We want an attendant robot for exhibition halls. It drives itself around among visitors with a rack of leaflets and folded maps and a wide message screen, so organisers don't need a person on every corner. Plan on 60 a year. I'd like parts and outside work to land near €12,000 a robot, with as little paid-for tooling as we can get away with.

It has to get through 800 mm gaps between stands, so keep it within 660 wide, 820 long and 1.6 m tall. It must be able to offer its rack to people beside it even where there's no room to turn round. Empty, 70 kg at most, so two people can get it up a van ramp. It carries 10 kg of print: at least a dozen kinds of leaflet up to 100 mm wide, all between 0.5 and 1.2 m up so children and wheelchair users can reach. The picture should be at least 370 mm wide and sit above the leaflets.

It does 0.8 m/s in the open and lasts an eight-hour day on one charge, drawing about 100 W on average. Expect ramps of 1 in 12 and 15 mm cable covers. It must see people all round, notice stairs in time, and never press harder than 150 N on a leg. Staff must be able to stop it by hand, roll it aside when it has run down, and change the battery with the robot standing on its wheels. And somebody will put a drink on it: half a litre spilt there mustn't reach the electronics.

---

## Loads that follow from the hall

I budget 55 kg empty, but adding up the pieces gives about 64 kg. I therefore size everything for 74 kg with its print, or 181 N a wheel. On a 1 in 12 ramp that needs 74 × 9.81 × 0.083 = 60 N. The hard cases are a 15 mm cable cover, a leg in the way, a stairhead at 0.8 m/s and a visitor pushing on the rack.

## Offering the rack without turning

Two driven wheels with castors would be cheapest. But the robot measures 598 by 728 mm over its bumper, and turning on the spot sweeps a circle of 830 mm. In an 800 mm gap it couldn't turn its rack to anyone. Mecanum wheels move sideways, but their rollers are small for 15 mm cable covers. I choose four driven wheels that each steer 90° either way, so the robot drives ahead, moves sideways or spins. The rack faces one side.

The track is 386 mm and the wheelbase 434. A tyre steered across the robot reaches 193 + 75 = 268 mm from the middle, still inside the bumper.

## Wheel and brake

Each 150 mm wheel has a hub motor of 3 N m rated, 6 peak. The ramp takes 60 × 0.075 / 4 = 1.1 N m. At a 15 mm edge a wheel needs 181 × 0.045 = 8.1 N m about the edge. Its own motor gives 6, and the other pair's push adds 80 N × 0.060 m = 4.8.

A 3 N m brake in each hub closes without current. Four give 12 / 0.075 = 160 N, which stops 74 kg from 0.8 m/s in 148 mm, or about 188 with 50 ms of delay.

A one-sided fork of milled 6061 leaves the wheel's outer side free. At three times the static load, 543 N × 32 mm bends the arm. Beside the cable groove, a 30 by 14 mm section alone would see 18 MPa.

## Steering and springing

Turning a standing wheel takes about 0.8 × 181 × 0.013 = 1.9 N m, for a contact patch of 20 mm radius. The gearmotor's 1.8 N m through a 20:70 gear pair gives 6.3 before losses; I count on 5. The spindle is hollow, so the wheel's lead rises through it. It has 540 mm free, so 90° twists it by 167° a metre; the cable is made for 180.

Four rigid wheels would leave one hanging on uneven floor. Each steering module therefore slides 10 mm on two ground rods. More travel would let a tall body sway: 10 mm across the track already moves the top by 38 mm. Two springs, each squeezed 8 mm at about 7.5 N/mm, preload a module with 120 N, so the body hardly settles.

## One lidar that sees all round

Scanners at the base's corners would mean buying two. A lidar on top would look over children. The cost aim decides for one, in an open waist with its window 409 to 447 mm above the floor. Four pillars hold up everything above it. They are 20 mm thick and stand edge-on to the lidar, so each hides about 4.4°. Eight ultrasonic sensors look out from the waist's upper rim.

In each pillar a 40 by 10 mm aluminium post carries the load. A 175 N push on the lowest rail, shared by four posts 271 mm long, bends each by 5.9 N m, or 9 MPa even in its weak direction.

## Touching a leg gently

A fixed rubber edge gives only 5 mm. I put the edge on an aluminium ring that slides 21 mm fore and aft against 8 N/mm. Near people the robot slows to 0.2 m/s ahead. I estimate that it then uses 20 mm of travel, 15 of them in the ring: 15 × 8 = 120 N. Sideways the ring is fixed, so the robot closes at only 0.04 m/s.

Eight sensors look for stairs. They meet the floor 335 mm ahead of the tyres at the ends, 300 at the sides and 210 on the worst slant, against the 188 mm stop. They trip at a reading of 370 mm, or 400 at a creep on a mapped ramp. A ramp's crest reads about 350 and a cable cover under the front wheels 343, so a trip at 340 would stop the robot at both.

## Rack, screen and drinks

Two A-shaped plates of 12 mm aluminium carry rack and head. Four tiers of 1.2 mm sheet pockets hang between them, with about 447 mm clear at the top: four leaflets a tier. A 16:9 picture 370 mm wide would be 208 high before its frame. A 17 inch bar display shows about 414 mm of width in a case 191 high and keeps the head low.

Drinks will land on the deck, so it has a sunken perforated tray over a closed pan that holds more than 2 litres. Both lift out.

## Making sixty a year

Injection moulds for the large covers would break the tooling aim. Shells, liners, deck and belly pan are vacuum formed from 3 mm ABS and trimmed on a router, which asks for 1.5° of draft and rounded edges. The pillars are the one moulded piece: a single shape, turned over, serves all four corners, 240 a year. Frame plates, skeletons and the rear panel are laser cut. Forks and carriers are milled, and feet and small mounts are printed in PA12.

Motors, brakes, drives, battery, lidar, screen, sensors and switches are bought.

## Wiring, assembly and service

Two stop buttons and the contact edges open a two-channel circuit that cuts the drives and closes the brakes. Power and data climb in the pillars and legs; with the rack, its back panel and the metal strips off, removing a liner lays the leg leads open.

Wheels and steering heads are built on the bench and set on the chassis. Then come upper plate, waist, deck, A-frame, rack, screen, panels and bumper. The battery goes in last, through a rear hatch with four screws, and a clamp with two screws holds it. For work on a steering module, everything from the upper plate up lifts off as one.

## Check against the brief

- Size: met, 598 × 728 × 1,452 mm of 660 × 820 × 1,600. With feet down it would be 620 wide.
- Rack offered without turning: met for people on the rack's side, by moving sideways. Those on the other side see its back until it finds room to turn. Is one side enough?
- Mass: to be weighed on the first robot. The 64 kg estimate is over my own budget, and leaves about 6 kg for the feet.
- Print: kinds and height met, with sixteen places, not divided from each other, in pockets from 0.65 to 1.08 m; leaflets 210 mm tall end at 1.16. The 10 kg are to be tested: sixteen stacks of 100 × 210 × 32 mm make only 10.8 litres, so that much paper packs the pockets tight. If it jams, the pockets must be made deeper and the rails moved out with them.
- Picture: met, about 414 mm wide against 370, in a case that starts at 1.20 m, above the leaflets.
- Speed: met, 620°/s at the wheel is 0.81 m/s. Slantwise it keeps to 0.6.
- Eight hours: met with a new pack. 25.2 V × 40 Ah less the tenth kept back is 907 Wh, or 9.1 h at 100 W. Below 88 % of its capacity it gives under 8 h and must be replaced. A 35 Ah pack would be about 1 kg lighter, but give only 794 Wh, or 7.9 h.
- Ramp: met. The drive is strong enough, 1.1 N m of 3, and at a crest the stair sensors read about 350 mm, which is only 370 − 350 = 20 mm short of their usual trip, but 400 − 350 = 50 mm short of the one for mapped ramps. Ramps must therefore be mapped.
- Cable cover: the climb is to be tested. With the front wheels on top of one, the front stair sensors read about 343 mm, which is 370 − 343 = 27 mm short of their trip, before sensor and tilt tolerances, still to be worked out. But that trip passes 42 mm steps, so dropping off one needs a test too.
- 150 N on a leg: to be tested, sideways too.
- Sight and stairs: to be tested. On the slant 0.8 m/s would leave only 22 mm. The controller therefore keeps it to 0.6 m/s slantwise, which needs 83 + 30 = 113 mm of the 210.
- Stop by hand: met from the back and the rear end, by buttons 0.60 and 0.55 m up. The rack's own face has no button. Must it have one?
- Rolling aside: met in a straight line only, with a key and the reserve charge, 101 Wh or about an hour. The robot parks with its wheels straight, and they can't be steered by hand. With the battery out, the brakes stay shut. Is a straight line enough?
- Battery change on its wheels: met, the 150 × 110 mm pack passes a 164 × 116 mm opening over the bumper.
- Spill: met on the tray while the robot stands, half a litre against more than 2. To be tested in a hard stop, which may throw half a litre over the pan's rim, and elsewhere on the deck. If any gets in, the pan needs baffles or the deck better seals.
- Cost: not costed; quotes must be set against the €12,000 before release. One lidar, formed covers and a single moulded shape serve it.

## Too easily pushed over

The narrow track has a price. About 64 × 9.81 × 0.193 / 1.07 = 113 N at the top rail lifts two wheels of the empty robot. Endwise, with 0.217 m in place of 0.193, 127 N does. Standing up to a 175 N push is therefore missed. Feet must drop at both sides and both ends whenever it stands, and lift when the key releases the brakes; 0.31 m out they would hold 64 × 9.81 × 0.31 / 1.07 = 182 N. That is barely over the 175 N push, so the first robot must be pulled from all round, slantwise too. Single feet midway along sides and ends would leave only 0.273 m slantwise, or 160 N, so they must stand in pairs toward the corners. The feet's drive and guides, their room beside wheels and bumper, toes and pushes on the move remain to be worked out.

With plugs like those of the 12 V leads, a 24 V brake lead could end up in the wrong socket. The brakes therefore have plugs of a series used nowhere else on the robot, which fit no other socket. The long sheet parts have their edges brushed by hand.

The feet aren't in the model that follows yet, and they hold up its release.

design.py (build123d, millimetres) builds the pieces and their assembly, and ends with product, the parts list, where each made piece names the folder of its shop programs. Its other words: bodies: what moves as one, the first standing still; joins: how the copies of a body hold; joints: a tree, each at 0 in the pose drawn; holds_by: the pair that keeps a setting, or hand, or load; stops: copies that meet at the end of a range; couples: gears, screws, belts and cables; rolls: how it runs on the floor; springs: their two ends; cables: drawn only; order: each copy with the way it comes from, and how far; show: about six seconds of the product at work; along: threaded on before the wire is fixed; carries: the load of its use; yearly: how many are made in a year; spec: the ratings, loads, sizes and flows of such a product; drives: what moves each axis; tools: tool points with their payload. Part 1 of 5:

FILE: design.py
"""Four-wheel-steered attendant robot with a brochure rack and a bar screen. The way ahead is -y; the rack looks to -x."""
import functools
import math

from build123d import *


# Body
BODY_W, BODY_L, BODY_R = 510, 640, 95
WALL, EDGE_R, DRAFT = 3, 5, 1.5  # formed ABS shells
TRIM = 0.1  # room at each trimmed rim
BASE_LOW, BASE_TOP, SEAM_X, SEAM = 156, 293, 153, 0.4  # white base panels and their seams
RIM_H, PYRAMID_H = 31, 116  # waist floor, from its lower edge
PLATEAU = (134, 164, 35)
WAIST_MID, CEILING_TOP = 428.5, 561
DECK_LOW, DECK_TOP = 566, 598
DECK_GAP, FOAM_T = 2, 3  # foam tape fills the gap under the deck's rim and takes up 1 of height either way
BLADE_IN, BLADE_T, BLADE_FLARE = 253, 20, 12  # pillars, along the diagonal
DIAGONAL = 51.7  # degrees from x
SONAR_Z, SONAR_PITCH, SONAR_D, SONAR_BEZEL = 547, 191, 19, 24
CAMERA_Z, CAMERA_D = 310, 17
VOICE_SLOT, VOICE_AT = (70, 22), (65, -250)  # speaker slots in the ceiling
MIC_SLOT, MIC_Y = (52, 6), -167
LIGHT_W = 8
WELL, TRAY_SLOPE, TRAY_T, TRAY_HOLE, TRAY_PITCH = (318, 458), 27, 1.2, 5, 18  # the deck's opening, and the tray in it
PAN_T, PAN_RIM, PAN_R, PAN_GAP = 1.5, 6, 7.5, 2  # closed pan under the tray, and the room for its seal

# A-frame: each outline in its side view lies at a distance r round one triangle
LEAN, APEX_Z, SILL_Z = 13.2, 1106, 612
LEG_R, CHAMFER_R, TUNNEL_R, CHAMFER_DEEP = 40.3, 32, 13, 9  # leg's face; both edges of the chamfer
HEAD_T, TOP, HEAD_R, NECK_R, LINTEL_R, FRAME_EDGE_R = 48, 1452, 38, 250, 12, 6
INNER_Y, FOOT_TOP, FOOT_FLARE = 243, 622, 14
SCREEN_W, SCREEN_LOW, SCREEN_TOP, SCREEN_FRONT = 484, 1200, 1391, -33
GLASS, GLASS_Z = (444, 157), 1298.5
BAR_LOW = 1185  # lower edge of the head's back
STRIP_IN, STRIP_OUT, STRIP_T, STRIP_LOW, STRIP_Y = 10, 31.5, 8, 641, 241  # bronze lining of the legs
RAIL_AT, RAIL_PITCH, RAIL_TILT, RAIL_H, RAIL_DEEP, RAIL_T, RAIL_EDGE_R = (-64, 1077.5), 104, 6, 23, 41, 8, 1
POCKET_T, POCKET_H, LOW_POCKET_H, LOW_DEEP, LOW_LIP = 1.2, 132, 121, 40, 33
POCKET_LIP, POCKET_EAR, CHEEK = 25, 32, 30
LIP_EAR, LIP_SCREW = (15, 22), (9, 8)  # on the low lip, from its face and its top edge
RIVET_Y, RIVET_Z, RIVET_HOLE = 220, -14, 3.2  # each lip is riveted to the back of the pocket below
PERF_D, PERF_PITCH, PERF_COLUMNS = 8, (15, 12.5), 30
RAIL_SCREWS = [(-11, -6), (-11, -17)]  # from the top of the pocket's back
BACK_T, BACK_LOW, BACK_HOLE_Z = 1.5, 635, 1173
LEDGE, LEDGE_MIDDLE, LEDGE_HOLE, LEDGE_SCREWS, LEDGE_TAPS = (20, 3, 446), 237, 11, (-195, 0, 195), (-205, -70, 70, 205)  # angles behind the back panel
FRAME_IN, FRAME_OUT, FRAME_Y, FRAME_T = 16, 35, 247, 12  # skeleton inside the legs
MAST_W, MAST_TOP, TENON_X, TENON_W = 32, 1386, 141, 16
MAST_HOLE, MAST_LOBE = (8, 1215), 12  # the leads' way into the head lies behind the seam, clear of the front shell's wall
STRIP_SCREWS, LINER_SCREW = (700, 1010), 730  # heights at which a shell, and behind the strip a liner, are screwed to each leg
BLOCK, BLOCK_HOLE = 20, 12  # bonded fixing block; its insert from the bonded face
LINER_BLOCK, LINER_R, CROWN_R = 15, 22.7, 23  # the liner's smaller block passes the shells' edge; r of its insert in a leg and in the arch
CROWN_SADDLE = 15.5  # the liner's back in the arch, with room for the glue
LINER_GAP = 0.4  # the seam between liner and shells
CROWN_SEAM, CROWN_SEAM_DEEP = 1, 0.6  # the shells' seam runs on across the chamfer
BRACKET_Z, BRACKET_H, BRACKET_T, BRACKET_SCREW, VESA = 1295, 120, 2, 40, 75  # VESA 75, M4
BROW_Z, BROW_WAY = 1372, 10  # the shells' upper screws lie behind the screen; the front shell's wall has a hole for each
STOP_HOLE, STOP_COLLAR, STOP_TRAVEL = 16.2, 23, 4
DECK_STOP, REAR_STOP_X = (210, -145), -110  # one stop button stands on the deck, and one in the rear rim beside the rack's corner
STOP_PROP, STOP_GUSSET, STOP_ROOM, GUSSET_GLUE = (34, 10), (42, 45), 26, 0.15  # what backs the shell at each, and the room for nut and contacts and for glue
SOLE, SOLE_Y, SOLE_SCREW, DECK_BLOCK = (330, 96, 6), 253, (100, 216), (70, 275)
LEG_CABLE, LEG_CABLE_R, DECK_PLUG_AT = (TENON_X, 289), 34, (148, 168)
RIB, RIB_X = (12, 460, 20), 166  # under the deck beside the tray

# Bumper and belly
BUMPER_Z, BUMPER_H, BUMPER_T, BUMPER_GAP = 150, 30, 15, 24
GROOVE_H, GROOVE_DEEP = 11, 3
HOOP_SEAM, HOOP_SEAM_DEEP, HOOP_SEAM_ANGLE = 2, 0.3, 67.5  # a round-bottomed seam line crosses each corner
RECESS_X, RECESS_Y, RECESS_T = 268, 100, 10
KNEE_R = 60  # four times the profile's depth
ARM_X, ARM_D, ARM_L, ARM_CHAMFER = 151, 10, 74, 0.8  # four rods on which the bumper slides fore and aft
GUIDE, GUIDE_BORE, GUIDE_SCREW, GUIDE_HOLE = (34, 20, 14), 10.2, 11.5, 6.5  # their guides; the wide holes take up 1.2 each way of the welded ring's size
ARM_WASHER = (12, 4.3, 1.6)  # DIN 7349 M4
ARM_WIRE, ARM_SPRING_D, ARM_COILS, ARM_SPRING_L, ARM_SPRING_FREE = 1.4, 13.2, 12, 46, 68  # 2 N/mm each, front against rear
PAD, PAD_X, PAD_Z = (10, 3), 110, 159  # rubber pads end the stroke
LEAD_X, LEAD_D, NOTCH_D, NOTCH_Z = 80, 8, 12, 152  # a contact edge's lead passes its hoop between the wheels, and a notch in the belly pan's rim
BIGHT_AT, BIGHT_BEND = (10, 170), 10  # where its slack turns on the pan's floor, and its bends in diameters
BELLY_LOW, BELLY_TAPER, BELLY_END, BELLY_SIDE = 103, 22, (222, 570), (462, 268)
BELLY_POSTS = [(x, y) for x in (-198, 198) for y in (-35, 35)] + [(0, -155), (0, 268)]  # the studs come up between fans and drives
DROP_AT = [(-210, -116), (210, -116)]  # these two watch the floor under the belly
CLIFF_END, CLIFF_SIDE, CLIFF_TILT = (196, 297), (238, 171), 30  # two cliff sensors look out from each side, so far below level
CLIFF, CLIFF_SEAT, MOUNT, MOUNT_SCREW = (10, 12, 5), (3.5, -10.5), (16, 28, 3), 10.5  # sensor, the middle of its seat, and its mount's flange
CLIFF_TRIP, RAMP_TRIP, DROP_TRIP = 370, 400, 125  # the readings that stop the robot: a cliff sensor's, the same at a creep on a mapped ramp, a drop sensor's

# Wheel, along its axle, outward from the tyre's middle
TRACK, WHEELBASE = 386, 434
WHEEL_D, TYRE_W, RIM_D, SIPES = 150, 42, 112, 30
CAP_D, CAP_FACE_D, CAP_Z, CAP_FLUTES = 115, 90, 30, 60
LID_PCD, LID_SCREWS = 103, 6
MAGNET_D, STATOR_D, STACK, STATOR_POLES = 94, 84, (-9, 11), 27
RIM_IN, RIM_OUT, RIM_FLOOR, BOSS_D, BOSS_END = -17, 19, 15.5, 64, 27.5
BRAKE_D, BRAKE_BORE, BRAKE_Z, BRAKE_GAP, BRAKE_FLOOR, BRAKE_PCD = 53, 25, (-4, 15), 0.25, 20, 40
ARMATURE_BORE, ARMATURE_SINK = 31, 1  # the armature's screws are sunk so far, and end 1.25 short of its friction face
SHIM_T = 0.5  # picked for each wheel from 0.1 to 0.9 in steps of 0.05, so that the brake's gap is 0.2 to 0.3
FEELER_D, FEELER_PCD = 11, 77  # two windows under the cap take an angled feeler gauge to that gap
LID_IN, LID_OUT = -14, -21
AXLE_END, AXLE_FLATS = -60, 10
WHEEL_LEAD = 6  # robot cable for 180 degrees of twist a metre: 3 x 1 mm2 for the phases, 2 brake and 8 signal cores
AXLE_BORE, AXLE_KEY_Z, COLLAR_Z, END_FLOAT = 7, 0, -7, 0.05
AXLE_SHIM = (18, 12, 0.5)  # DIN 988 behind the rim's bearing, picked for each wheel from 0.45 to 0.85 in steps of 0.05, so that the end float is never more than drawn
AXLE_EXIT, AXLE_EXIT_Z, AXLE_EXIT_FLOOR = (8, 6), -9, 1.5  # slot by which the cores leave the bore
THRUST_D, THRUST_T, THRUST_NECK, THRUST_BORE = 23, 2.5, 19, 15.1  # collar between fork and bearing
KEY, GEAR_KEY_L = (4, 10), 12  # DIN 6885 A 4 x 4 x 10 in the axle, and 12 long in the spindle
FORK_IN, FORK_OUT, FORK_EYE_R, FORK_R, BRIDGE = -39, -25, 17, 27, (154, 166)
WAY_W, WHEEL_PLUG = 10, (9.5, 9.5, 30)  # cable groove in the fork, and the plug that lies in it; it passes the fork's eye and the nut

# Steering module, about the steering axis
STEER, STOP_ANGLE, TRAVEL = 90, 95, 10
FLANGE_D, FLANGE_T, FLANGE_PCD, PILOT_D, PILOT_L, SPINDLE_BORE, SHIELD_T = 58, 4.5, 44, 22, 3.5, 13, 1.5
CARRIER_Z, CARRIER_H, CARRIER_TABLE, SPIGOT_D, SPIGOT_H = 173, 38, 8, 74, 2
BEARING_Z = (177, 198)  # two 6005, 25 x 47 x 12
ROD_Y, ROD_D, ROD_HEAD, BUSH_D, SPRING_SEAT = 62, 12, 20, 14, 252
SPRING_WIRE, SPRING_D, SPRING_COILS, SPRING_FREE = 2.2, 20, 5.5, 48
MODULE, GEAR_TEETH, PINION_TEETH, BACKLASH = 1, 70, 20, 0.06
GEAR_HUB, GEAR_FACE, GEAR_SEAT, STOP_R, PIN_D = 5, 8, 22, 29.5, 5
LOCK_NUT, TAB_WASHER = (32, 20, 6), (26, 36, 1, 11)  # KM4 (DIN 981) and MB4 (DIN 5406): ring, tips, thickness and number of tabs
BELL_MOUTH, LEAD_SLEEVE, SLEEVE_FLANGE = (19.5, 8.5), (11, 70), (17, 1)  # the bore's mouth; bore, length and flange of the PTFE sleeve in it
LOOP_Z, LOOP_BEND, LOOP_TURN = 338, 10, (210, 20)  # the wheel lead's loose loop over the upper plate: its crest, its bends in diameters, and where it turns back
PINION_Z, PINION_FACE, PINION_H, PINION_HUB_D = 214, 10, 18, 17
COVER_H, COVER_ROOF, COVER_SCREW, COVER_LOBE = 27, 8, 33, 27
MOTOR_D, MOTOR_L, MOTOR_BOSS, MOTOR_PCD, MOTOR_SHAFT = 42, 93, 25, 35, 8
READER_SCREWS = [(27, -9), (27, 9)]

CHASSIS_T, PLATE_T, PLATE_INSET, WELL_D = 6, 5, 3.5, 100
POST, POST_AT, POST_HOLES, RISER_AT = (40, 10), 320, (-12, 12), 287  # along the diagonal
BATTERY, BATTERY_Y, HANDLE = (150, 260, 110), 160, (110, 23, 14)  # it slides out through the hatch, over the bumper
CRADLE_W, CRADLE_H, CRADLE_T, CRADLE_END, CRADLE_TAB = 158, 30, 2, 312, (100, 62)
PACK_STOP, PACK_STOP_X, PACK_STOP_SCREW, DOCK_PLAY = (20, 25, 45), 62, 6.5, 1  # two blocks end the battery's way in, so far short of its connector's flange
CLAMP, CLAMP_EAR, CLAMP_Z, CLAMP_SCREW = (153, 20, 8), (162, 10), 181, 35  # a bar behind the battery screws it against them
THRUST_DISC = (20, 2)  # on the battery's case, under the tip of each of its screws
CLAMP_GAP, CLAMP_HOOK, CLAMP_PLAY = 5, 2.5, 0.4  # the bar from the battery; its ears lie under a hook in each wall of the cradle
KEEPER, KEEPER_Y, KEEPER_SCREW = (100, 16, 8), (70, 285), 38  # two bars under the upper plate leave the battery 1 to lift
RUNNER, RUNNER_X, RUNNER_HOLES, RUNNER_SINK = (16, 276, 5), 58, (-120, 0, 120), 1  # the screws' heads lie so far under the battery
DOCK, DOCK_FLANGE, DOCK_NOSE, DOCK_SCREW, DOCK_Z = (52, 20), (84, 24, 5), (46, 14, 12), 35, 203  # the battery's connector
HATCH, HATCH_WAY, HATCH_LOW, HATCH_SCREW = (194, 122, 2), (164, 116), 166, (89.5, 40)
CONVERTER, CONVERTER_AT, CONVERTER_HOLES = (48, 90, 22), (110, 190), 80  # 24 V for the brakes
DRIVE, DRIVE_AT, DRIVE_HOLES = (120, 90), (167, 85), (108, 70)
COMPUTER, COMPUTER_AT, COMPUTER_HOLES = (110, 130), (-55, -230), (80, 118)
FAN_X, FAN_SIZE, FAN_H, FAN_HOLES, GUARD_T = 170, 60, 25, 50, 1.6
POWER_BOARD, POWER_AT = (210, 150), (0, -73)
POWER_PROPS = [(-36, -36), (9, -42), (-38, 70), (36, 70), (-100, -5), (100, -24), (42, -70)]  # more standoffs, where fuses and plugs are pushed in
CONTROL_BOARD, CONTROL_AT = (90, 120), (62, -230)
BOARD_T, BOARD_EDGE, BOARD_LIFT = 1.6, 5, 10
CORNER_BLOCK_ANGLE, END_BLOCK_X = 80, 125
STAY, STAY_X, STAY_HOLES = (50, 20, 12), 105, (34, 44)
TIE_DROP, WHEEL_TIE_AT, RISER_TIE_AT, SIDE_TIE_AT = 9, (112, 150), (135, 258), (238, 70)  # cable ties under the upper plate
LIDAR_D, LIDAR_BASE, LIDAR_WINDOW, LIDAR_CAP, LIDAR_HOLES = 103, 18, 38, 16, 56
LIDAR_SEAL = (116, 102.4, 1.5)  # under the waist's floor
PEDESTAL, PEDESTAL_T, PEDESTAL_FOOT, PEDESTAL_SCREW = (150, 100), 3, 26, (90, 35)
SERVICE_AT = {"breaker": (-128, 235, 12.3), "release": (128, 243, 22.3), "socket": (128, 200, 19.3)}  # x, z and hole in the rear panel
SOCKET_PINS = 4  # of the charging socket
LOCK_NOTCH = (3.2, 12.95)  # for the lug of the key switch, which can't be turned as a whole
POWER_PLUGS = {"battery": (-70, 22), **{f"drive {n + 1}": (-66 + 20 * n, -44) for n in range(4)}, "rear stop": (-86, 70), "deck stop": (-71, 70), "rear edge": (-52, 70), "front edge": (-24, 70), "watch": (-98, 22),
               "release": (48, 70), "charge": (60, 67), "light": (74, 70), "screen": (85, 70), "fan 1": (98, 0), "fan 2": (98, 16), "computer": (24, -44), "converter": (33, -58), "control": (68, -32),
               **{f"brake {n + 1}": (56 + 10 * n, -70) for n in range(4)}}
CONTROL_PLUGS = {"power": (-14, 52), "watch": (39, -2), "left bus": (16, 52), "right bus": (29, 52), "computer": (-37, 25), "sonar": (-26, -52),
                 **{f"floor {n + 1}": (-6 + 12 * (n % 4), -53 + 12 * (n // 4)) for n in range(8)}, "floor 9": (6, -29), "floor 10": (18, -29)}
GROMMETS = ((11, 8), (18, 15))  # hole and bore: in the chassis they pass a JST GH plug, in deck plate and masts an RJ45 or a deck plug

# Standard parts
PITCH = {3: 0.5, 4: 0.7, 5: 0.8, 6: 1}
CLEAR = {3: 3.4, 4: 4.5, 5: 5.5, 6: 6.6}
CAP_HEAD = {3: 5.5, 4: 7, 5: 8.5, 6: 10}
BUTTON_HEAD = {3: (5.7, 1.65), 4: (7.6, 2.2), 5: (9.5, 2.75)}
SUNK_HEAD = {3: 6.72, 4: 8.96, 5: 11.2, 6: 13.44}
CLINCH_HOLE = 5.4  # for a self-clinching nut M4
HEX_KEY = {3: 2, 4: 2.5, 5: 3, 6: 4}
SEAT, JOURNAL = 0.012, 0.008  # a ring that turns under its load sits tight: bores so much under size (N7), shafts so much over (k5)
BEARINGS = {6005: (25, 32, 47, 12), 6902: (15, 19.2, 28, 7), 6901: (12, 15.8, 24, 6)}

# Worked out
UP = (Align.CENTER, Align.CENTER, Align.MIN)
DOWN = (Align.CENTER, Align.CENTER, Align.MAX)
sin, cos, tan = (lambda a, f=f: f(math.radians(a)) for f in (math.sin, math.cos, math.tan))
CORNERS = [(-1, -1), (-1, 1), (1, -1), (1, 1)]
DECK_LEADS = [(-1, -1), (1, -1), (1, 1)]  # the corners in which the screen's data, the stop circuit and the screen's supply rise through the deck plate
AXLE_Z = WHEEL_D / 2
CHASSIS_TOP = BASE_LOW + CHASSIS_T
UPPER_Z = BASE_TOP - PLATE_T
DECK_PLATE_Z = 2 * WAIST_MID - BASE_TOP
SOLE_Z = DECK_PLATE_Z + PLATE_T
SOLE_TOP = SOLE_Z + SOLE[2]
LIDAR_Z = BASE_TOP + PYRAMID_H - LIDAR_BASE
SPINDLE_Z = BRIDGE[1] + SHIELD_T
MOTOR_X = -MODULE * (GEAR_TEETH + PINION_TEETH) / 2
COVER_Z = CARRIER_Z + CARRIER_H
COVER_TOP = COVER_Z + COVER_H
GEAR_Z = BEARING_Z[1] + BEARINGS[6005][3]
GEAR_TOP = GEAR_Z + GEAR_HUB + GEAR_FACE
NUT_Z = GEAR_TOP + TAB_WASHER[2]
NECK_Z = APEX_Z + (LEG_R / cos(LEAN) - HEAD_T / 2) / tan(LEAN)
RAIL_W = 2 * (STRIP_Y - STRIP_T)
POCKET_DEEP, POCKET_DROP = (RAIL_PITCH / cos(LEAN) * f(LEAN + RAIL_TILT) for f in (sin, cos))
LIP_HOLE = (LIP_SCREW[0] - LOW_DEEP, LOW_LIP - LOW_POCKET_H - LIP_SCREW[1])
BLOCK_R = LEG_R - WALL - BLOCK_HOLE
MAST_SCREW_X = HEAD_T / 2 - WALL - BLOCK_HOLE
PAN = tuple(size - 2 * PAN_GAP for size in WELL)
PAN_H = DECK_TOP - SOLE_Z - 0.5
TRAY_W, TRAY_L = (size - 2 * PAN_T - 2 for size in PAN)
TRAY_DEEP = DECK_TOP - SOLE_Z - PAN_T - 1
HOOP_X, HOOP_Y = BODY_W / 2 + BUMPER_GAP, BODY_L / 2 + BUMPER_GAP
ARM_Z = BASE_LOW - ARM_SPRING_D / 2 - 0.3
GUIDE_Y = HOOP_Y - ARM_SPRING_L - GUIDE[1] / 2
STROKE = BUMPER_GAP - PAD[1]
BATTERY_Z = CHASSIS_TOP + CRADLE_T + RUNNER[2]
BATTERY_FRONT, BATTERY_BACK = BATTERY_Y - BATTERY[1] / 2, BATTERY_Y + BATTERY[1] / 2
DOCK_Y = BATTERY_FRONT - DOCK_PLAY - DOCK_FLANGE[2]
CLAMP_Y = BATTERY_BACK + CLAMP_GAP
SHIM_SEAT = BRAKE_FLOOR + SHIM_T
AXLE_SHOULDER = BRAKE_FLOOR - END_FLOAT - AXLE_SHIM[2]


def four(x, y, about=(0, 0)):
    return [(about[0] + sx * x, about[1] + sy * y) for sx, sy in CORNERS]


def polar(r, count, start=0, about=(0, 0)):
    return [(about[0] + r * cos(start + 360 * k / count), about[1] + r * sin(start + 360 * k / count)) for k in range(count)]


def diagonal(u):
    return u * cos(DIAGONAL), u * sin(DIAGONAL)


def in_corner(r, angle):
    """About the centre of the body's corner at +x, +y."""
    return BODY_W / 2 - BODY_R + r * cos(angle), BODY_L / 2 - BODY_R + r * sin(angle)


def leg_x(r, z):
    """Where the line at r from the triangle's side lies at height z."""
    return r / cos(LEAN) + (APEX_Z - z) * tan(LEAN)


def side_y(z):
    """The end face of deck and A-frame leans in by the draft."""
    return BODY_L / 2 - (z - DECK_LOW) * tan(DRAFT)


def facing(x, y, z, out=(0, 0, 1), along=None):
    """A place whose z points out: a screw's head lies that way."""
    return Plane((x, y, z), x_dir=along, z_dir=out).location


STEER_AT = four(TRACK / 2, WHEELBASE / 2)
ROD_AT = [(x, y + way * ROD_Y) for x, y in STEER_AT for way in (-1, 1)]
INNER_RODS, OUTER_RODS = four(TRACK / 2, WHEELBASE / 2 - ROD_Y), four(TRACK / 2, WHEELBASE / 2 + ROD_Y)
POST_SCREWS = [p for u in POST_HOLES for p in four(*diagonal(POST_AT + u))]
ARM_PLACES = [facing(sx * ARM_X, sy * HOOP_Y, ARM_Z, (0, -sy, 0)) for sx, sy in CORNERS]
ARM_SCREWS = [(x + way * GUIDE_SCREW, y) for x, y in four(ARM_X, GUIDE_Y) for way in (-1, 1)]
CLIFF_PLACES = [facing(sx * x, sy * y, BASE_LOW, along=out) for sx, sy in CORNERS for (x, y), out in ((CLIFF_END, (0, sy, 0)), (CLIFF_SIDE, (sx, 0, 0)))]
CLIFF_CABLES = [tuple(place.position)[:2] for place in CLIFF_PLACES]
MOUNT_SCREWS = [tuple((place * Pos(0, way * MOUNT_SCREW)).position)[:2] for place in CLIFF_PLACES for way in (-1, 1)]
STAY_PLACES = [facing(way * STAY_X, BODY_L / 2 - WALL, UPPER_Z - STAY[2] / 2, along=(0, 1, 0)) for way in (-1, 1)]
STAY_SCREWS = [tuple((place * Pos(-u, 0)).position)[:2] for place in STAY_PLACES for u in STAY_HOLES]
RUNNER_AT = [(way * RUNNER_X, CRADLE_END - RUNNER[1] / 2) for way in (-1, 1)]
CRADLE_SCREWS = [(x, y + v) for x, y in RUNNER_AT for v in RUNNER_HOLES]
PACK_STOP_AT = [(way * PACK_STOP_X, BATTERY_FRONT - PACK_STOP[1] / 2) for way in (-1, 1)]
PACK_STOP_SCREWS = [(x, y + way * PACK_STOP_SCREW) for x, y in PACK_STOP_AT for way in (-1, 1)]
KEEPER_SCREWS = [(way * KEEPER_SCREW, y) for y in KEEPER_Y for way in (-1, 1)]
HATCH_SCREWS = four(*HATCH_SCREW, (0, HATCH_LOW + HATCH[1] / 2))
CONVERTER_SCREWS = [(CONVERTER_AT[0], CONVERTER_AT[1] + way * CONVERTER_HOLES / 2) for way in (-1, 1)]
SIDE_BLOCKS = four(*in_corner(math.sqrt((BODY_R - WALL) ** 2 - (BLOCK / 2) ** 2) - BLOCK_HOLE, CORNER_BLOCK_ANGLE))
WAIST_BLOCKS = four(END_BLOCK_X, BODY_L / 2 - WALL - BLOCK_HOLE - BLOCK * tan(DRAFT))
END_BLOCKS = four(END_BLOCK_X, BODY_L / 2 - WALL - BLOCK_HOLE)
DRIVE_SCREWS = [p for c in four(*DRIVE_AT) for p in four(DRIVE_HOLES[0] / 2, DRIVE_HOLES[1] / 2, c)]
COMPUTER_SCREWS = four(COMPUTER_HOLES[0] / 2, COMPUTER_HOLES[1] / 2, COMPUTER_AT)
FAN_AT = [(-FAN_X, 0), (FAN_X, 0)]
FAN_SCREWS = [(x + way * FAN_HOLES / 2, way * FAN_HOLES / 2) for x, _ in FAN_AT for way in (-1, 1)]
POWER_HOLES, CONTROL_HOLES = (four(w / 2 - BOARD_EDGE, l / 2 - BOARD_EDGE) + more for (w, l), more in ((POWER_BOARD, POWER_PROPS), (CONTROL_BOARD, [])))
BOARD_POSTS = [(x + u, y + v) for (x, y), places in ((POWER_AT, POWER_HOLES), (CONTROL_AT, CONTROL_HOLES)) for u, v in places]
DROP_CABLES = [(-120, -20), (120, -20)]
EDGE_CABLES = [(x, -y) for x, y in DROP_CABLES]
VENTS = [(x + u, v) for x, _ in FAN_AT for u in range(-24, 25, 12) for v in range(-24, 25, 12)]
POCKET_PLACES = [Pos(RAIL_AT[0] - k * RAIL_PITCH * tan(LEAN), 0, RAIL_AT[1] - k * RAIL_PITCH) * Rot(0, -RAIL_TILT, 0) * Pos(RAIL_DEEP, 0, 0) for k in range(4)]
RACK_HOLES = [((p := (place * Pos(x, 0, z)).position).X, p.Z) for place in POCKET_PLACES for x, z in RAIL_SCREWS]
LIP_AT = tuple((POCKET_PLACES[3] * Pos(LIP_HOLE[0], 0, LIP_HOLE[1])).position)[::2]
BACK_PLACE = Pos(leg_x(STRIP_OUT + 0.5, BACK_LOW), 0, BACK_LOW) * Rot(0, -LEAN, 0)
BACK_HOLES = [tuple((BACK_PLACE * Pos(-BACK_T - LEDGE_HOLE, 0, LEDGE_MIDDLE + u)).position)[::2] for u in LEDGE_SCREWS]
STRIP_HOLES = [(leg_x(BLOCK_R, z), z) for z in STRIP_SCREWS]
LINER_HOLE = (leg_x(LINER_R, LINER_SCREW), LINER_SCREW)
ARCH_HALF = (90 - LEAN) / 2
ARCH_HOLES = [(way * CROWN_R * sin(ARCH_HALF), APEX_Z + CROWN_R * cos(ARCH_HALF)) for way in (-1, 1)]
BRACKET_HOLES = [(MAST_SCREW_X, BRACKET_Z + way * BRACKET_SCREW) for way in (-1, 1)]
BROW_HOLES = [(way * MAST_SCREW_X, BROW_Z) for way in (-1, 1)]
DECK_RISERS = [(sx * x, sy * y) for x, y in [diagonal(RISER_AT)] for sx, sy in DECK_LEADS]


def tapped(d, depth):
    """At the current places: a blind thread, and its core hole three pitches deeper."""
    Cylinder(d / 2, depth, align=DOWN, mode=Mode.SUBTRACT)
    Cylinder((d - PITCH[d]) / 2, depth + 3 * PITCH[d], align=DOWN, mode=Mode.SUBTRACT)


def sunk(d, depth):
    """At the current places: a clearance hole, countersunk for ISO 10642."""
    Cylinder(CLEAR[d] / 2, depth, align=DOWN, mode=Mode.SUBTRACT)
    Cone(CLEAR[d] / 2, SUNK_HEAD[d] / 2, (SUNK_HEAD[d] - CLEAR[d]) / 2, align=DOWN, mode=Mode.SUBTRACT)


def sunk_deeper(d, depth, below):
    """At the current places: the same, with the head's top so far below the face."""
    Cylinder(CLEAR[d] / 2, depth, align=DOWN, mode=Mode.SUBTRACT)
    Cone(CLEAR[d] / 2, SUNK_HEAD[d] / 2 + below, (SUNK_HEAD[d] - CLEAR[d]) / 2 + below, align=DOWN, mode=Mode.SUBTRACT)


def holes(d, places):
    """In the current sketch."""
    with Locations(*places):
        Circle(d / 2, mode=Mode.SUBTRACT)


def half_section(points):
    """A turned piece's outline, from (radius, z)."""
    with BuildSketch(Plane.XZ) as section:
        Polygon(*points, align=None)
    return section.sketch


def wrapped(circles):
    """The outline of a band round circles (x, y, r), listed anticlockwise."""
    ends = []
    for (x0, y0, r0), (x1, y1, r1) in zip(circles, circles[1:] + circles[:1]):
        way = math.degrees(math.atan2(y1 - y0, x1 - x0) - math.acos((r0 - r1) / math.hypot(x1 - x0, y1 - y0)))
        ends.append(((x0 + r0 * cos(way), y0 + r0 * sin(way)), (x1 + r1 * cos(way), y1 + r1 * sin(way))))
    with BuildSketch() as band:
        with BuildLine():
            for (a, b), (c, _) in zip(ends, ends[1:] + ends[:1]):
                Line(a, b)
                TangentArc(b, c, tangent=(b[0] - a[0], b[1] - a[1]))
        make_face()
    return band.sketch


def folded(points, thickness, radius):
    """The section of a bent sheet, from the corners of its middle line."""
    with BuildSketch() as section:
        with BuildLine():
            FilletPolyline(*points, radius=radius + thickness / 2)
            offset(amount=thickness / 2, side=Side.BOTH, kind=Kind.ARC)
        make_face()
        for end, near in ((points[0], points[1]), (points[-1], points[-2])):
            with Locations(Pos(*end) * Rot(0, 0, math.degrees(math.atan2(end[1] - near[1], end[0] - near[0])))):
                Rectangle(thickness, 1.5 * thickness, align=(Align.MIN, Align.CENTER), mode=Mode.SUBTRACT)
    return section.sketch


# ---------------------------------------------------------------- Outer forms

def plan(inset=0.0):
    with BuildSketch() as outline:
        RectangleRounded(BODY_W - 2 * inset, BODY_L - 2 * inset, BODY_R - inset)
    return outline.sketch


@functools.cache
def pyramid(rim, wall=0, past=0):
    """The waist's floor as a solid, or with a wall the room under it. z = 0 is the lower edge of a rim of that height."""
    peak, drop, slide = rim + PYRAMID_H - RIM_H, wall * 0.66, wall * 0.2
    with BuildPart() as form:
        with BuildSketch(Plane.XY.offset(-past)):
            add(plan(wall - past * tan(DRAFT)))
        with BuildSketch(Plane.XY.offset(rim - drop)):
            add(plan(wall + (rim - drop) * tan(DRAFT)))
        with BuildSketch(Plane.XY.offset(peak - wall)):
            RectangleRounded(PLATEAU[0] - 2 * slide, PLATEAU[1] - 2 * slide, PLATEAU[2] - slide)
        loft(ruled=True)
        fillet(form.edges().filter_by_position(Axis.Z, peak - wall - 0.1, peak - wall + 0.1), 15 - wall)
        fillet(form.edges().filter_by_position(Axis.Z, rim - drop - 0.1, rim - drop + 0.1), EDGE_R - wall)
    return form.part


def triangle(r):
    """The side view's outline at r, in (x, z)."""
    return wrapped([(leg_x(0, SILL_Z), SILL_Z, r), (0, APEX_Z, r), (-leg_x(0, SILL_Z), SILL_Z, r)])


def tunnel(wall=0, flare=7, deep=95):
    """The chamfered opening through the end at +y; with a wall, the back of its lining."""
    slope = CHAMFER_DEEP / (CHAMFER_R - TUNNEL_R)
    behind = wall * math.hypot(1, slope)
    rows = [(CHAMFER_R + flare, behind - flare * slope), (TUNNEL_R + wall, CHAMFER_DEEP + behind - wall * slope), (TUNNEL_R + wall - (deep - CHAMFER_DEEP) * tan(DRAFT), deep)]
    with BuildPart() as form:
        loft([Pos(0, side_y(APEX_Z) - depth, APEX_Z) * Rot(90 + DRAFT, 0, 0) * Pos(0, -APEX_Z) * triangle(r) for r, depth in rows], ruled=True)
    return form.part


def face_line(inset=0.0):
    """Corners of the A-frame's face at +x in the side view, from below the foot to above the head."""
    neck = NECK_Z - inset * tan(LEAN / 2)
    return [(leg_x(LEG_R - inset, SILL_Z - 20), SILL_Z - 20), (HEAD_T / 2 - inset, neck), (HEAD_T / 2 - inset, TOP + 20)]


def outer_y(x, z):
    """The A-frame's end face, with its draft."""
    return side_y(z) + (leg_x(LEG_R, z) - x) * tan(DRAFT)


def inner_y(x, z):
    """The face toward rack and screen."""
    return INNER_Y - 0.6 - (leg_x(LEG_R, z) - x) * tan(DRAFT)


def shell_plan(lintel, inset=0.0):
    """A half shell seen along x, in (y, z), at the seam: two legs under a head whose lower edge is the lintel."""
    outer = lambda z: outer_y(0, z) - inset
    inner = lambda z: inner_y(0, z) + inset
    low, high, under = SILL_Z - 10, TOP - inset, lintel + inset
    half = [(inner(under), under), (inner(low), low), (outer(low), low), (outer(high), high)]
    with BuildSketch() as outline:
        Polygon(*half, *[(-y, z) for y, z in half[::-1]], align=None)
        fillet(outline.vertices().group_by(Axis.Y)[-1], HEAD_R - inset)
        fillet(outline.vertices().filter_by_position(Axis.Y, under - 0.1, under + 0.1), LINTEL_R + inset)
    return outline.sketch


@functools.cache
def shell_form(lintel, wall=0, past=0):
    """The A-frame's half at +x as a solid that reaches back to the seam, or with a wall the room in it."""
    reach = 200
    with BuildPart() as form:
        extrude(Plane.YZ.offset(-past) * shell_plan(lintel, wall - past * tan(DRAFT)), amount=reach + past, taper=DRAFT)
        with BuildSketch(Plane.XZ):
            line = face_line(wall)
            with BuildLine():
                FilletPolyline(*line, radius=NECK_R + wall)
                Polyline(line[-1], (2 * reach, line[-1][1]), (2 * reach, line[0][1]), line[0])
            make_face()
        extrude(amount=BODY_L, both=True, mode=Mode.SUBTRACT)
        fillet([e for e in form.edges() if (e @ 0.5).Z > SILL_Z and min((e @ 0).X, (e @ 1).X) > 1], FRAME_EDGE_R - wall)
    return form.part


@functools.cache
def deck_form(wall=0, past=0):
    """The deck as a solid with the chamfer's sill at each end, or with a wall the room under it."""
    with BuildPart() as form:
        extrude(Pos(0, 0, DECK_LOW - past) * plan(wall - past * tan(DRAFT)), amount=DECK_TOP - DECK_LOW - wall + past, taper=DRAFT)
        fillet(form.edges().group_by(Axis.Z)[-1], EDGE_R - wall)
        add([tunnel(wall, deep=30), Rot(0, 0, 180) * tunnel(wall, deep=30)], mode=Mode.SUBTRACT)
    return form.part


def belly_plan(inset=0.0):
    with BuildSketch() as cross:
        Rectangle(BELLY_END[0] - 2 * inset, BELLY_END[1] - 2 * inset)
        Rectangle(BELLY_SIDE[0] - 2 * inset, BELLY_SIDE[1] - 2 * inset)
        fillet([v for v in cross.vertices() if abs(v.X) < BELLY_SIDE[0] / 3 and abs(v.Y) < BELLY_END[1] / 3], 45 + inset)
        fillet([v for v in cross.vertices() if abs(v.X) > BELLY_SIDE[0] / 2 - inset - 1 or abs(v.Y) > BELLY_END[1] / 2 - inset - 1], 8 - inset)
    return cross.sketch


@functools.cache
def belly_form(wall=0, past=0):
    """The belly pan as a solid on z = 0, or with a wall the room in it."""
    inset, high = wall / cos(BELLY_TAPER), BASE_LOW - BELLY_LOW + past
    with BuildPart() as form:
        loft([Pos(0, 0, z) * belly_plan(inset - z * tan(BELLY_TAPER)) for z in (wall, high)], ruled=True)
        fillet(form.edges().group_by(Axis.Z)[0], EDGE_R - wall)
    return form.part


# ---------------------------------------------------------------- Base and waist

def make_belly_pan():
    with BuildPart() as pan:
        add(belly_form(0, -TRIM))
        add(belly_form(WALL, 1), mode=Mode.SUBTRACT)
        with BuildSketch():
            for d, places in BELLY_HOLES:
                with Locations(*places):
                    Circle(d / 2)
        extrude(amount=WALL, mode=Mode.SUBTRACT)
        with Locations(*BELLY_NOTCHES):
            Cylinder(NOTCH_D / 2, 4 * WALL, align=DOWN, mode=Mode.SUBTRACT)
    return pan.part


BELLY_HOLES = [(CLEAR[4], BELLY_POSTS), (8, VENTS + DROP_AT)]  # screws, air inlets, sensor leads
BELLY_RIM_Y = BELLY_END[1] / 2 + (BASE_LOW - BELLY_LOW) * tan(BELLY_TAPER)
BELLY_NOTCHES = [facing(-way * LEAD_X, way * BELLY_RIM_Y, NOTCH_Z - BELLY_LOW, (0, way, 0)) for way in (1, -1)]


def make_side_panel():
    """The panel at +x, with both its corners."""
    with BuildPart() as panel:
        with BuildSketch():
            add(plan())
            add(plan(WALL), mode=Mode.SUBTRACT)
            split(bisect_by=Plane.YZ.offset(SEAM_X + SEAM / 2))
        extrude(amount=BASE_TOP - BASE_LOW)
    return panel.part


def make_front_panel():
    with BuildPart() as panel:
        Box(2 * SEAM_X - SEAM, BASE_TOP - BASE_LOW, WALL, align=(Align.CENTER, Align.MIN, Align.MIN))
    return panel.part


def make_rear_panel():
    """Aluminium, and screwed at its top edge too: it carries the battery's hatch, the breaker, the key switch for start and brake release, and the charging socket"""
    with BuildPart() as panel:
        add(make_front_panel())
        with BuildSketch():
            with Locations((0, HATCH_LOW + HATCH_WAY[1] / 2 - BASE_LOW)):
                RectangleRounded(*HATCH_WAY, 3)
            with Locations(*[(way * STAY_X, UPPER_Z - STAY[2] / 2 - BASE_LOW) for way in (-1, 1)]):
                Circle(CLEAR[4] / 2)
            with Locations(*[(x, z - BASE_LOW) for x, z in HATCH_SCREWS]):
                Circle(CLINCH_HOLE / 2)
            for x, z, d in SERVICE_AT.values():
                with Locations((-x, z - BASE_LOW)):
                    Circle(d / 2)
            x, z, _ = SERVICE_AT["release"]
            with Locations((-x, z - BASE_LOW)):
                Rectangle(*LOCK_NOTCH, align=(Align.CENTER, Align.MIN))
        extrude(amount=WALL, mode=Mode.SUBTRACT)
    return panel.part


def make_hatch():
    with BuildPart() as hatch:
        with BuildSketch():
            RectangleRounded(*HATCH[:2], 6)
            holes(CLEAR[4], four(*HATCH_SCREW))
        extrude(amount=HATCH[2])
    return hatch.part


def make_panel_stay():
    """Its end at x = 0 bears on the rear panel."""
    with BuildPart() as stay:
        Box(*STAY, align=(Align.MAX, Align.CENTER, Align.CENTER))
        with Locations(*[(-u, 0) for u in STAY_HOLES]):
            Cylinder(CLEAR[5] / 2, STAY[2], mode=Mode.SUBTRACT)
        with Locations(facing(0, 0, 0, (1, 0, 0))):
            tapped(4, 15)
    return stay.part


# A cliff sensor looks out under the bumper and meets the floor 335 ahead of the tyres at the ends, 300 at the sides and 210 at the least on a slant;
# from 0.8 m/s the robot stops in 188, with 50 ms for sensor, relays and brakes, and slantwise, where it keeps to 0.6 m/s, in 113. It reports its distance: level floor reads 286, and the trip is a step of 42 down.
# It lies over the 350 that the crest of a 1 in 12 ramp reads, and the 343 with the front wheels on a cable cover 15 high.
# The crest of a 7 degree ramp reads 388, so on a mapped ramp, at a creep, the trip is a step of 57. A drop sensor reads 96 on level floor.
CLIFF_FACE = facing(CLIFF_SEAT[0], 0, CLIFF_SEAT[1], (cos(CLIFF_TILT), 0, -sin(CLIFF_TILT)), (sin(CLIFF_TILT), 0, cos(CLIFF_TILT)))


def make_cliff_mount():
    """It hangs under the chassis and looks to +x; the lead runs up through it."""
    on_seat = lambda z: (CLIFF_SEAT[0] + (z - CLIFF_SEAT[1]) * tan(CLIFF_TILT), z)
    low = CLIFF_SEAT[1] - CLIFF[0] / 2 - 0.5
    with BuildPart() as mount:
        with BuildSketch():
            RectangleRounded(*MOUNT[:2], 4)
            holes(CLEAR[3], [(0, -MOUNT_SCREW), (0, MOUNT_SCREW)])
        extrude(amount=-MOUNT[2])
        with BuildSketch(Plane.XZ):
            Polygon((-MOUNT[0] / 2, -MOUNT[2]), (-MOUNT[0] / 2 + 2, low), on_seat(low), on_seat(-MOUNT[2]), align=None)
        extrude(amount=CLIFF[1] / 2 + 1, both=True)
        Cylinder(GROMMETS[0][1] / 2, 8, align=DOWN, mode=Mode.SUBTRACT)
        with Locations(CLIFF_FACE):
            Cylinder(3.5, 6, align=DOWN, mode=Mode.SUBTRACT)
    return mount.part


def make_shell_block():
    """Bonded by its face at +x; an insert, where it has one, goes in at z = 0.
    It is screwed to the frame first and bonded to its cover in place, with a methacrylate that fills gaps to 2: so the holes meet whatever the cover's wall, and the cover comes off by the screws."""
    with BuildPart() as block:
        with Locations((BLOCK_HOLE - BLOCK / 2, 0)):
            Box(BLOCK, BLOCK, BLOCK, align=DOWN)
        Cylinder(2.5, BLOCK, align=DOWN, mode=Mode.SUBTRACT)
    return block.part


def waist_openings():
    """Seen from above: the lidar's hole, and a slot under each pillar for its post and cables."""
    with BuildSketch() as openings:
        Circle(LIDAR_D / 2 + 1)
        for sx, sy in CORNERS:
            with Locations(Rot(0, 0, math.degrees(math.atan2(sy * sin(DIAGONAL), sx * cos(DIAGONAL)))) * Pos(POST_AT - 10, 0)):
                RectangleRounded(72, BLADE_T - 1, 4.5)
    return openings.sketch


def ceiling_openings():
    with BuildSketch() as openings:
        add(waist_openings())
        with Locations((VOICE_AT[0], VOICE_AT[1]), (-VOICE_AT[0], VOICE_AT[1])):
            RectangleRounded(*VOICE_SLOT, 3)
        with Locations((0, MIC_Y)):
            SlotOverall(*MIC_SLOT)
    return openings.sketch


def rim_place(side, along, height):
    """On a formed rim, square to it, at a height over its open edge. side: the angle that it faces, from x."""
    half = (BODY_L if side % 180 else BODY_W) / 2
    return Rot(0, 0, side) * Pos(half - height * tan(DRAFT), along, height) * Rot(0, 90 - DRAFT, 0)


CEILING_RIM = CEILING_TOP - (DECK_PLATE_Z - RIM_H)
CEILING = Pos(0, 0, CEILING_TOP) * Rot(0, 180, 0)
CAMERA_PLACE = rim_place(-90, 0, CAMERA_Z - BASE_TOP)
SONAR_PLACES = [rim_place(side, along, CEILING_TOP - SONAR_Z) for side in (0, 90, 180, 270) for along in ((0,) if side % 180 else (-SONAR_PITCH, 0, SONAR_PITCH))]
REAR_STOP = rim_place(90, REAR_STOP_X, CEILING_TOP - SONAR_Z)

CEILING_HOLES = [(SONAR_D, place) for place in SONAR_PLACES] + [(STOP_HOLE, REAR_STOP)]


def make_waist_floor():
    with BuildPart() as floor:
        add(pyramid(RIM_H, 0, -TRIM))
        add(pyramid(RIM_H, WALL, 1), mode=Mode.SUBTRACT)
        extrude(waist_openings(), amount=2 * PYRAMID_H, mode=Mode.SUBTRACT)
        with Locations(CAMERA_PLACE):
            Cylinder(CAMERA_D / 2 - 1, 4 * WALL, mode=Mode.SUBTRACT)
    return floor.part


def make_waist_ceiling():
    """Drawn rim down, like the floor."""
    with BuildPart() as ceiling:
        add(pyramid(CEILING_RIM, 0, -TRIM))
        add(pyramid(CEILING_RIM, WALL, 1), mode=Mode.SUBTRACT)
        extrude(ceiling_openings(), amount=2 * PYRAMID_H, mode=Mode.SUBTRACT)
        for d, place in CEILING_HOLES:
            with Locations(place):
                Cylinder(d / 2, 4 * WALL, mode=Mode.SUBTRACT)
    return ceiling.part


def make_stop_gusset():
    """Drawn in the ceiling: a cheek each side of the rear stop button leads a blow from the rim into the slope"""
    (wide, deep), end = STOP_GUSSET, BODY_L / 2
    with BuildPart() as gusset:
        with BuildSketch(Plane.YZ.offset(-REAR_STOP_X)):
            Polygon((end, 1), (end, 2 * CEILING_RIM), (end - deep, 2 * CEILING_RIM), (end - deep, CEILING_RIM), (end - deep / 4, 1), align=None)
        extrude(amount=wide / 2, both=True)
        add(pyramid(CEILING_RIM, WALL + GUSSET_GLUE, 1), mode=Mode.INTERSECT)
        with Locations((-REAR_STOP_X, end)):
            Box(STOP_ROOM, deep, 2 * CEILING_RIM, align=UP, mode=Mode.SUBTRACT)
            Box(STOP_ROOM, 2 * deep, CEILING_RIM, align=UP, mode=Mode.SUBTRACT)
    return gusset.part


def reach_of(width, length, radius):
    """How far the diagonal runs to a rounded corner."""
    x, y = width / 2 - radius, length / 2 - radius
    return x * cos(DIAGONAL) + y * sin(DIAGONAL) + math.sqrt(radius ** 2 - (x * sin(DIAGONAL) - y * cos(DIAGONAL)) ** 2)


BLADE_OUT, BLADE_HALF = reach_of(BODY_W, BODY_L, BODY_R) - 1, WAIST_MID - BASE_TOP
UNDER_BLADE = Rot(0, 0, -DIAGONAL) * Pos(0, 0, 0.1 - BLADE_HALF)  # the floor, as the pillar sees it
CORE_DRAFT = 1


def half_blade(wall=0):
    """A pillar's lower half, flared onto a ramp that follows the floor; with a wall, the room in it."""
    rise = (PYRAMID_H - RIM_H) / (BLADE_OUT - reach_of(*PLATEAU))
    root = lambda u: RIM_H - BLADE_HALF + (BLADE_OUT - u) * rise + 0.8 - wall
    near, far, draft = BLADE_IN - 40, BLADE_OUT + 50, -CORE_DRAFT if wall else 0
    with BuildPart() as blade:
        with BuildSketch(Plane.XZ):
            Polygon((near, -BLADE_HALF), (far, -BLADE_HALF), (far, root(far)), (near, root(near)), align=None)
        extrude(amount=40, both=True)
        with BuildSketch():
            with Locations(((BLADE_IN + BLADE_OUT + 20) / 2, 0)):
                SlotOverall(BLADE_OUT + 20 - BLADE_IN - 2 * wall, BLADE_T - 2 * wall)
        extrude(amount=5 - BLADE_HALF, taper=draft)
        fillet([e for e in blade.edges() if abs((m := e @ 0.5).Z - root(m.X)) < 0.01 and abs(m.Y) < BLADE_T and near + 1 < m.X < far - 1], BLADE_FLARE + wall)
        with BuildSketch():
            with Locations(((BLADE_IN + BLADE_OUT + 20) / 2, 0)):
                SlotOverall(BLADE_OUT + 20 - BLADE_IN + 1.5 * BLADE_FLARE - 2 * wall, BLADE_T + 1.5 * BLADE_FLARE - 2 * wall)
        extrude(amount=-BLADE_HALF, taper=draft / 2, mode=Mode.INTERSECT)
        extrude(Rot(0, 0, -DIAGONAL) * plan(1.2 + wall), amount=-BLADE_HALF, taper=draft, mode=Mode.INTERSECT)
    return blade.part


BLADE_WALL = 3.6  # at the middle, where it passes its post with 1.4 to spare


def make_pillar():
    """The blade at +x, +y, with x along the diagonal, about the waist's middle; turned over, it serves the other corners."""
    with BuildPart() as pillar:
        add(half_blade())
        add([half_blade(BLADE_WALL), UNDER_BLADE * pyramid(RIM_H, 0, 5)], mode=Mode.SUBTRACT)
        mirror(about=Plane.XY)
    return pillar.part


def make_light_guide():
    """Half of the light line."""
    with BuildPart() as guide:
        with BuildSketch():
            add(plan(0.5))
            add(plan(0.5 + LIGHT_W), mode=Mode.SUBTRACT)
            split(bisect_by=Plane.YZ.offset(SEAM / 2))
        extrude(amount=DECK_LOW - CEILING_TOP)
    return guide.part


# ---------------------------------------------------------------- Deck and A-frame

LEG_WAY, LEG_WAY_AT = (21, 52), (TENON_X + 0.5, FRAME_Y + 24.5)  # for skeleton and cable, through deck and foot


def deck_openings():
    with BuildSketch() as openings:
        RectangleRounded(*WELL, PAN_R + PAN_GAP)
        with Locations(*four(*LEG_WAY_AT)):
            RectangleRounded(LEG_WAY[0] + 3, LEG_WAY[1] + 3, 5.5)
        with Locations(DECK_STOP):
            Circle(STOP_HOLE / 2)
    return openings.sketch


def make_deck_cover():
    with BuildPart() as cover:
        add(deck_form(0, -DECK_GAP))
        add(deck_form(WALL, 1), mode=Mode.SUBTRACT)
        extrude(Pos(0, 0, DECK_TOP) * deck_openings(), amount=-2 * WALL, mode=Mode.SUBTRACT)
    return cover.part


def make_deck_rib():
    with BuildPart() as rib:
        Box(*RIB, align=UP)
    return rib.part


def make_stop_prop():
    """Bonded under the deck round its stop button, it stands on the deck plate; the lead leaves by the slot"""
    outside, slot = STOP_PROP
    with BuildPart() as prop:
        add(make_ring(outside, STOP_ROOM, DECK_TOP - WALL - SOLE_Z))
        Box(outside, slot, 1.5 * slot, align=(Align.MAX, Align.CENTER, Align.MIN), mode=Mode.SUBTRACT)
    return prop.part


def pan_form(wall=0, past=0):
    """The drip pan as a solid on z = 0, or with a wall the room in it."""
    knee = PAN_H - PAN_RIM
    rows = [(wall, wall * tan(TRAY_SLOPE / 2) + knee / tan(TRAY_SLOPE)), (knee + wall * tan(45 - TRAY_SLOPE / 2), wall + PAN_RIM * tan(DRAFT)), (PAN_H + past, wall - past * tan(DRAFT))]
    with BuildPart() as form:
        for z, inset in rows:
            with BuildSketch(Plane.XY.offset(z)):
                RectangleRounded(PAN[0] - 2 * inset, PAN[1] - 2 * inset, PAN_R - wall)
        loft(ruled=True)
        for z, _ in rows[:2]:
            fillet(form.edges().filter_by_position(Axis.Z, z - 0.1, z + 0.1), 4 - wall)
    return form.part


def make_drip_pan():
    """It has no holes, keeps 2.5 litres of what is spilt on the tray from lidar and battery, and lifts out with the tray"""
    with BuildPart() as pan:
        add(pan_form())
        add(pan_form(PAN_T, 1), mode=Mode.SUBTRACT)
    return pan.part


def make_pan_seal():
    with BuildPart() as seal:
        with BuildSketch():
            RectangleRounded(PAN[0] + 2 * FOAM_T, PAN[1] + 2 * FOAM_T, PAN_R + FOAM_T)
            RectangleRounded(*PAN, PAN_R, mode=Mode.SUBTRACT)
        extrude(amount=-FOAM_T)
    return seal.part


def make_deck_seal():
    with BuildPart() as seal:
        with BuildSketch():
            add(plan(0.5))
            add(plan(0.5 + 2 * FOAM_T), mode=Mode.SUBTRACT)
        extrude(amount=FOAM_T)
    return seal.part


TRAY_SIDE = TRAY_DEEP / sin(TRAY_SLOPE) - 2
TRAY_FLOOR = (TRAY_W - 2 * TRAY_SIDE * cos(TRAY_SLOPE) - 2, TRAY_L - 2 * TRAY_SIDE * cos(TRAY_SLOPE) - 2)


def tray_side(length):
    """A sloping side in the flat, from the end of its bend."""
    flare = TRAY_SIDE * cos(TRAY_SLOPE)
    with BuildSketch() as side:
        Polygon((-length / 2, 0), (length / 2, 0), (length / 2 + flare, TRAY_SIDE), (-length / 2 - flare, TRAY_SIDE), align=None)
    return side.sketch


def tray_rows(length):
    """Rows of holes on a side: (distance from the bend, count)."""
    return [(v, int((length + 2 * v * cos(TRAY_SLOPE) - 14) / TRAY_PITCH) + 1) for v in (12, 26, 40, 53)]


def row(count, pitch):
    return [(k - (count - 1) / 2) * pitch for k in range(count)]


def pierced(face, d, places):
    """A face with many like holes."""
    return Face(face.faces()[0].outer_wire(), [Wire.make_circle(d / 2, Plane((x, y, 0))) for x, y in places])


TRAY_GRID = [(x, y) for x in row(11, TRAY_PITCH) for y in row(18, TRAY_PITCH)]


def make_deck_tray():
    with BuildPart() as tray:
        extrude(pierced(Face.make_rect(*TRAY_FLOOR), TRAY_HOLE, TRAY_GRID), amount=TRAY_T, dir=(0, 0, 1))
        for turn in (0, 90, 180, 270):
            length, out = TRAY_FLOOR[::-1] if turn % 180 else TRAY_FLOOR
            length -= 3  # corner relief
            hinge = Rot(0, 0, turn) * Pos(0, out / 2, 2 * TRAY_T)
            revolve(hinge * Pos(0, 0, -1.5 * TRAY_T) * Plane.XZ.location * Face.make_rect(length, TRAY_T), Axis(hinge.position, (cos(turn), sin(turn), 0)), TRAY_SLOPE)
            slope = hinge * Rot(TRAY_SLOPE, 0, 0) * Pos(0, 0, -2 * TRAY_T)
            extrude(slope * pierced(tray_side(length), TRAY_HOLE, [(u, v) for v, count in tray_rows(length) for u in row(count, TRAY_PITCH)]), amount=TRAY_T, dir=Plane(slope).z_dir)
    return tray.part


def make_foot():
    """The flared foot of the leg at +x, +y."""
    with BuildPart() as foot:
        for high in (0, 2, 4.5, 8, 12.5, 18, FOOT_TOP - DECK_TOP):
            z, flare = DECK_TOP + high, FOOT_FLARE - math.sqrt(FOOT_FLARE ** 2 - max(FOOT_FLARE - high - 0.6, 0) ** 2)
            x0, x1, y0, y1 = leg_x(0, SILL_Z) + 2, leg_x(LEG_R, z) + flare, INNER_Y - 0.5 - flare, side_y(z)
            with BuildSketch(Plane.XY.offset(z)):
                with Locations(((x0 + x1) / 2, (y0 + y1) / 2)):
                    RectangleRounded(x1 - x0, y1 - y0, FRAME_EDGE_R)
        loft(ruled=True)
        with BuildSketch(Plane.XZ.offset(-INNER_Y)):  # tongue that closes the leg under the bronze strip
            Polygon(*[(leg_x(r, z), z) for r, z in ((TUNNEL_R + 2.5, FOOT_TOP - 1), (STRIP_OUT, FOOT_TOP - 1), (STRIP_OUT, STRIP_LOW + 6), (TUNNEL_R + 2.5, STRIP_LOW + 6))], align=None)
        extrude(amount=2.5, dir=(0, 1, 0))
        add(tunnel(), mode=Mode.SUBTRACT)
        with Locations((*LEG_WAY_AT, DECK_TOP)):
            Box(*LEG_WAY, FOOT_TOP - DECK_TOP, align=UP, mode=Mode.SUBTRACT)
    return foot.part


def make_mirrored_foot():
    with BuildPart() as foot:
        add(mirror(make_foot(), Plane.XZ, mode=Mode.PRIVATE))
    return foot.part


def half_shell(lintel):
    with BuildPart() as shell:
        add(shell_form(lintel))
        add(shell_form(lintel, WALL, 1), mode=Mode.SUBTRACT)
        split(bisect_by=Plane.XY.offset(FOOT_TOP + TRIM))
        extrude(Plane.XZ * triangle(CHAMFER_R), amount=BODY_L, both=True, mode=Mode.SUBTRACT)
    return shell.part


BROW_WAYS = [facing(MAST_SCREW_X, way * (INNER_Y - WALL), BROW_Z, (0, -way, 0)) for way in (-1, 1)]
VESA_HOLES = four(VESA / 2, VESA / 2, (0, BRACKET_Z))


def make_front_shell():
    with BuildPart() as shell:
        add(half_shell(SCREEN_TOP + 0.5))
        with Locations(*BROW_WAYS):
            Cylinder(BROW_WAY / 2, 3 * WALL, align=DOWN, mode=Mode.SUBTRACT)
    return shell.part


def make_back_shell():
    with BuildPart() as shell:
        add(half_shell(BAR_LOW))
        with BuildSketch(Plane.YZ):
            with Locations(*VESA_HOLES):
                Circle(CLEAR[4] / 2)
        extrude(amount=HEAD_T, mode=Mode.SUBTRACT)
    return shell.part
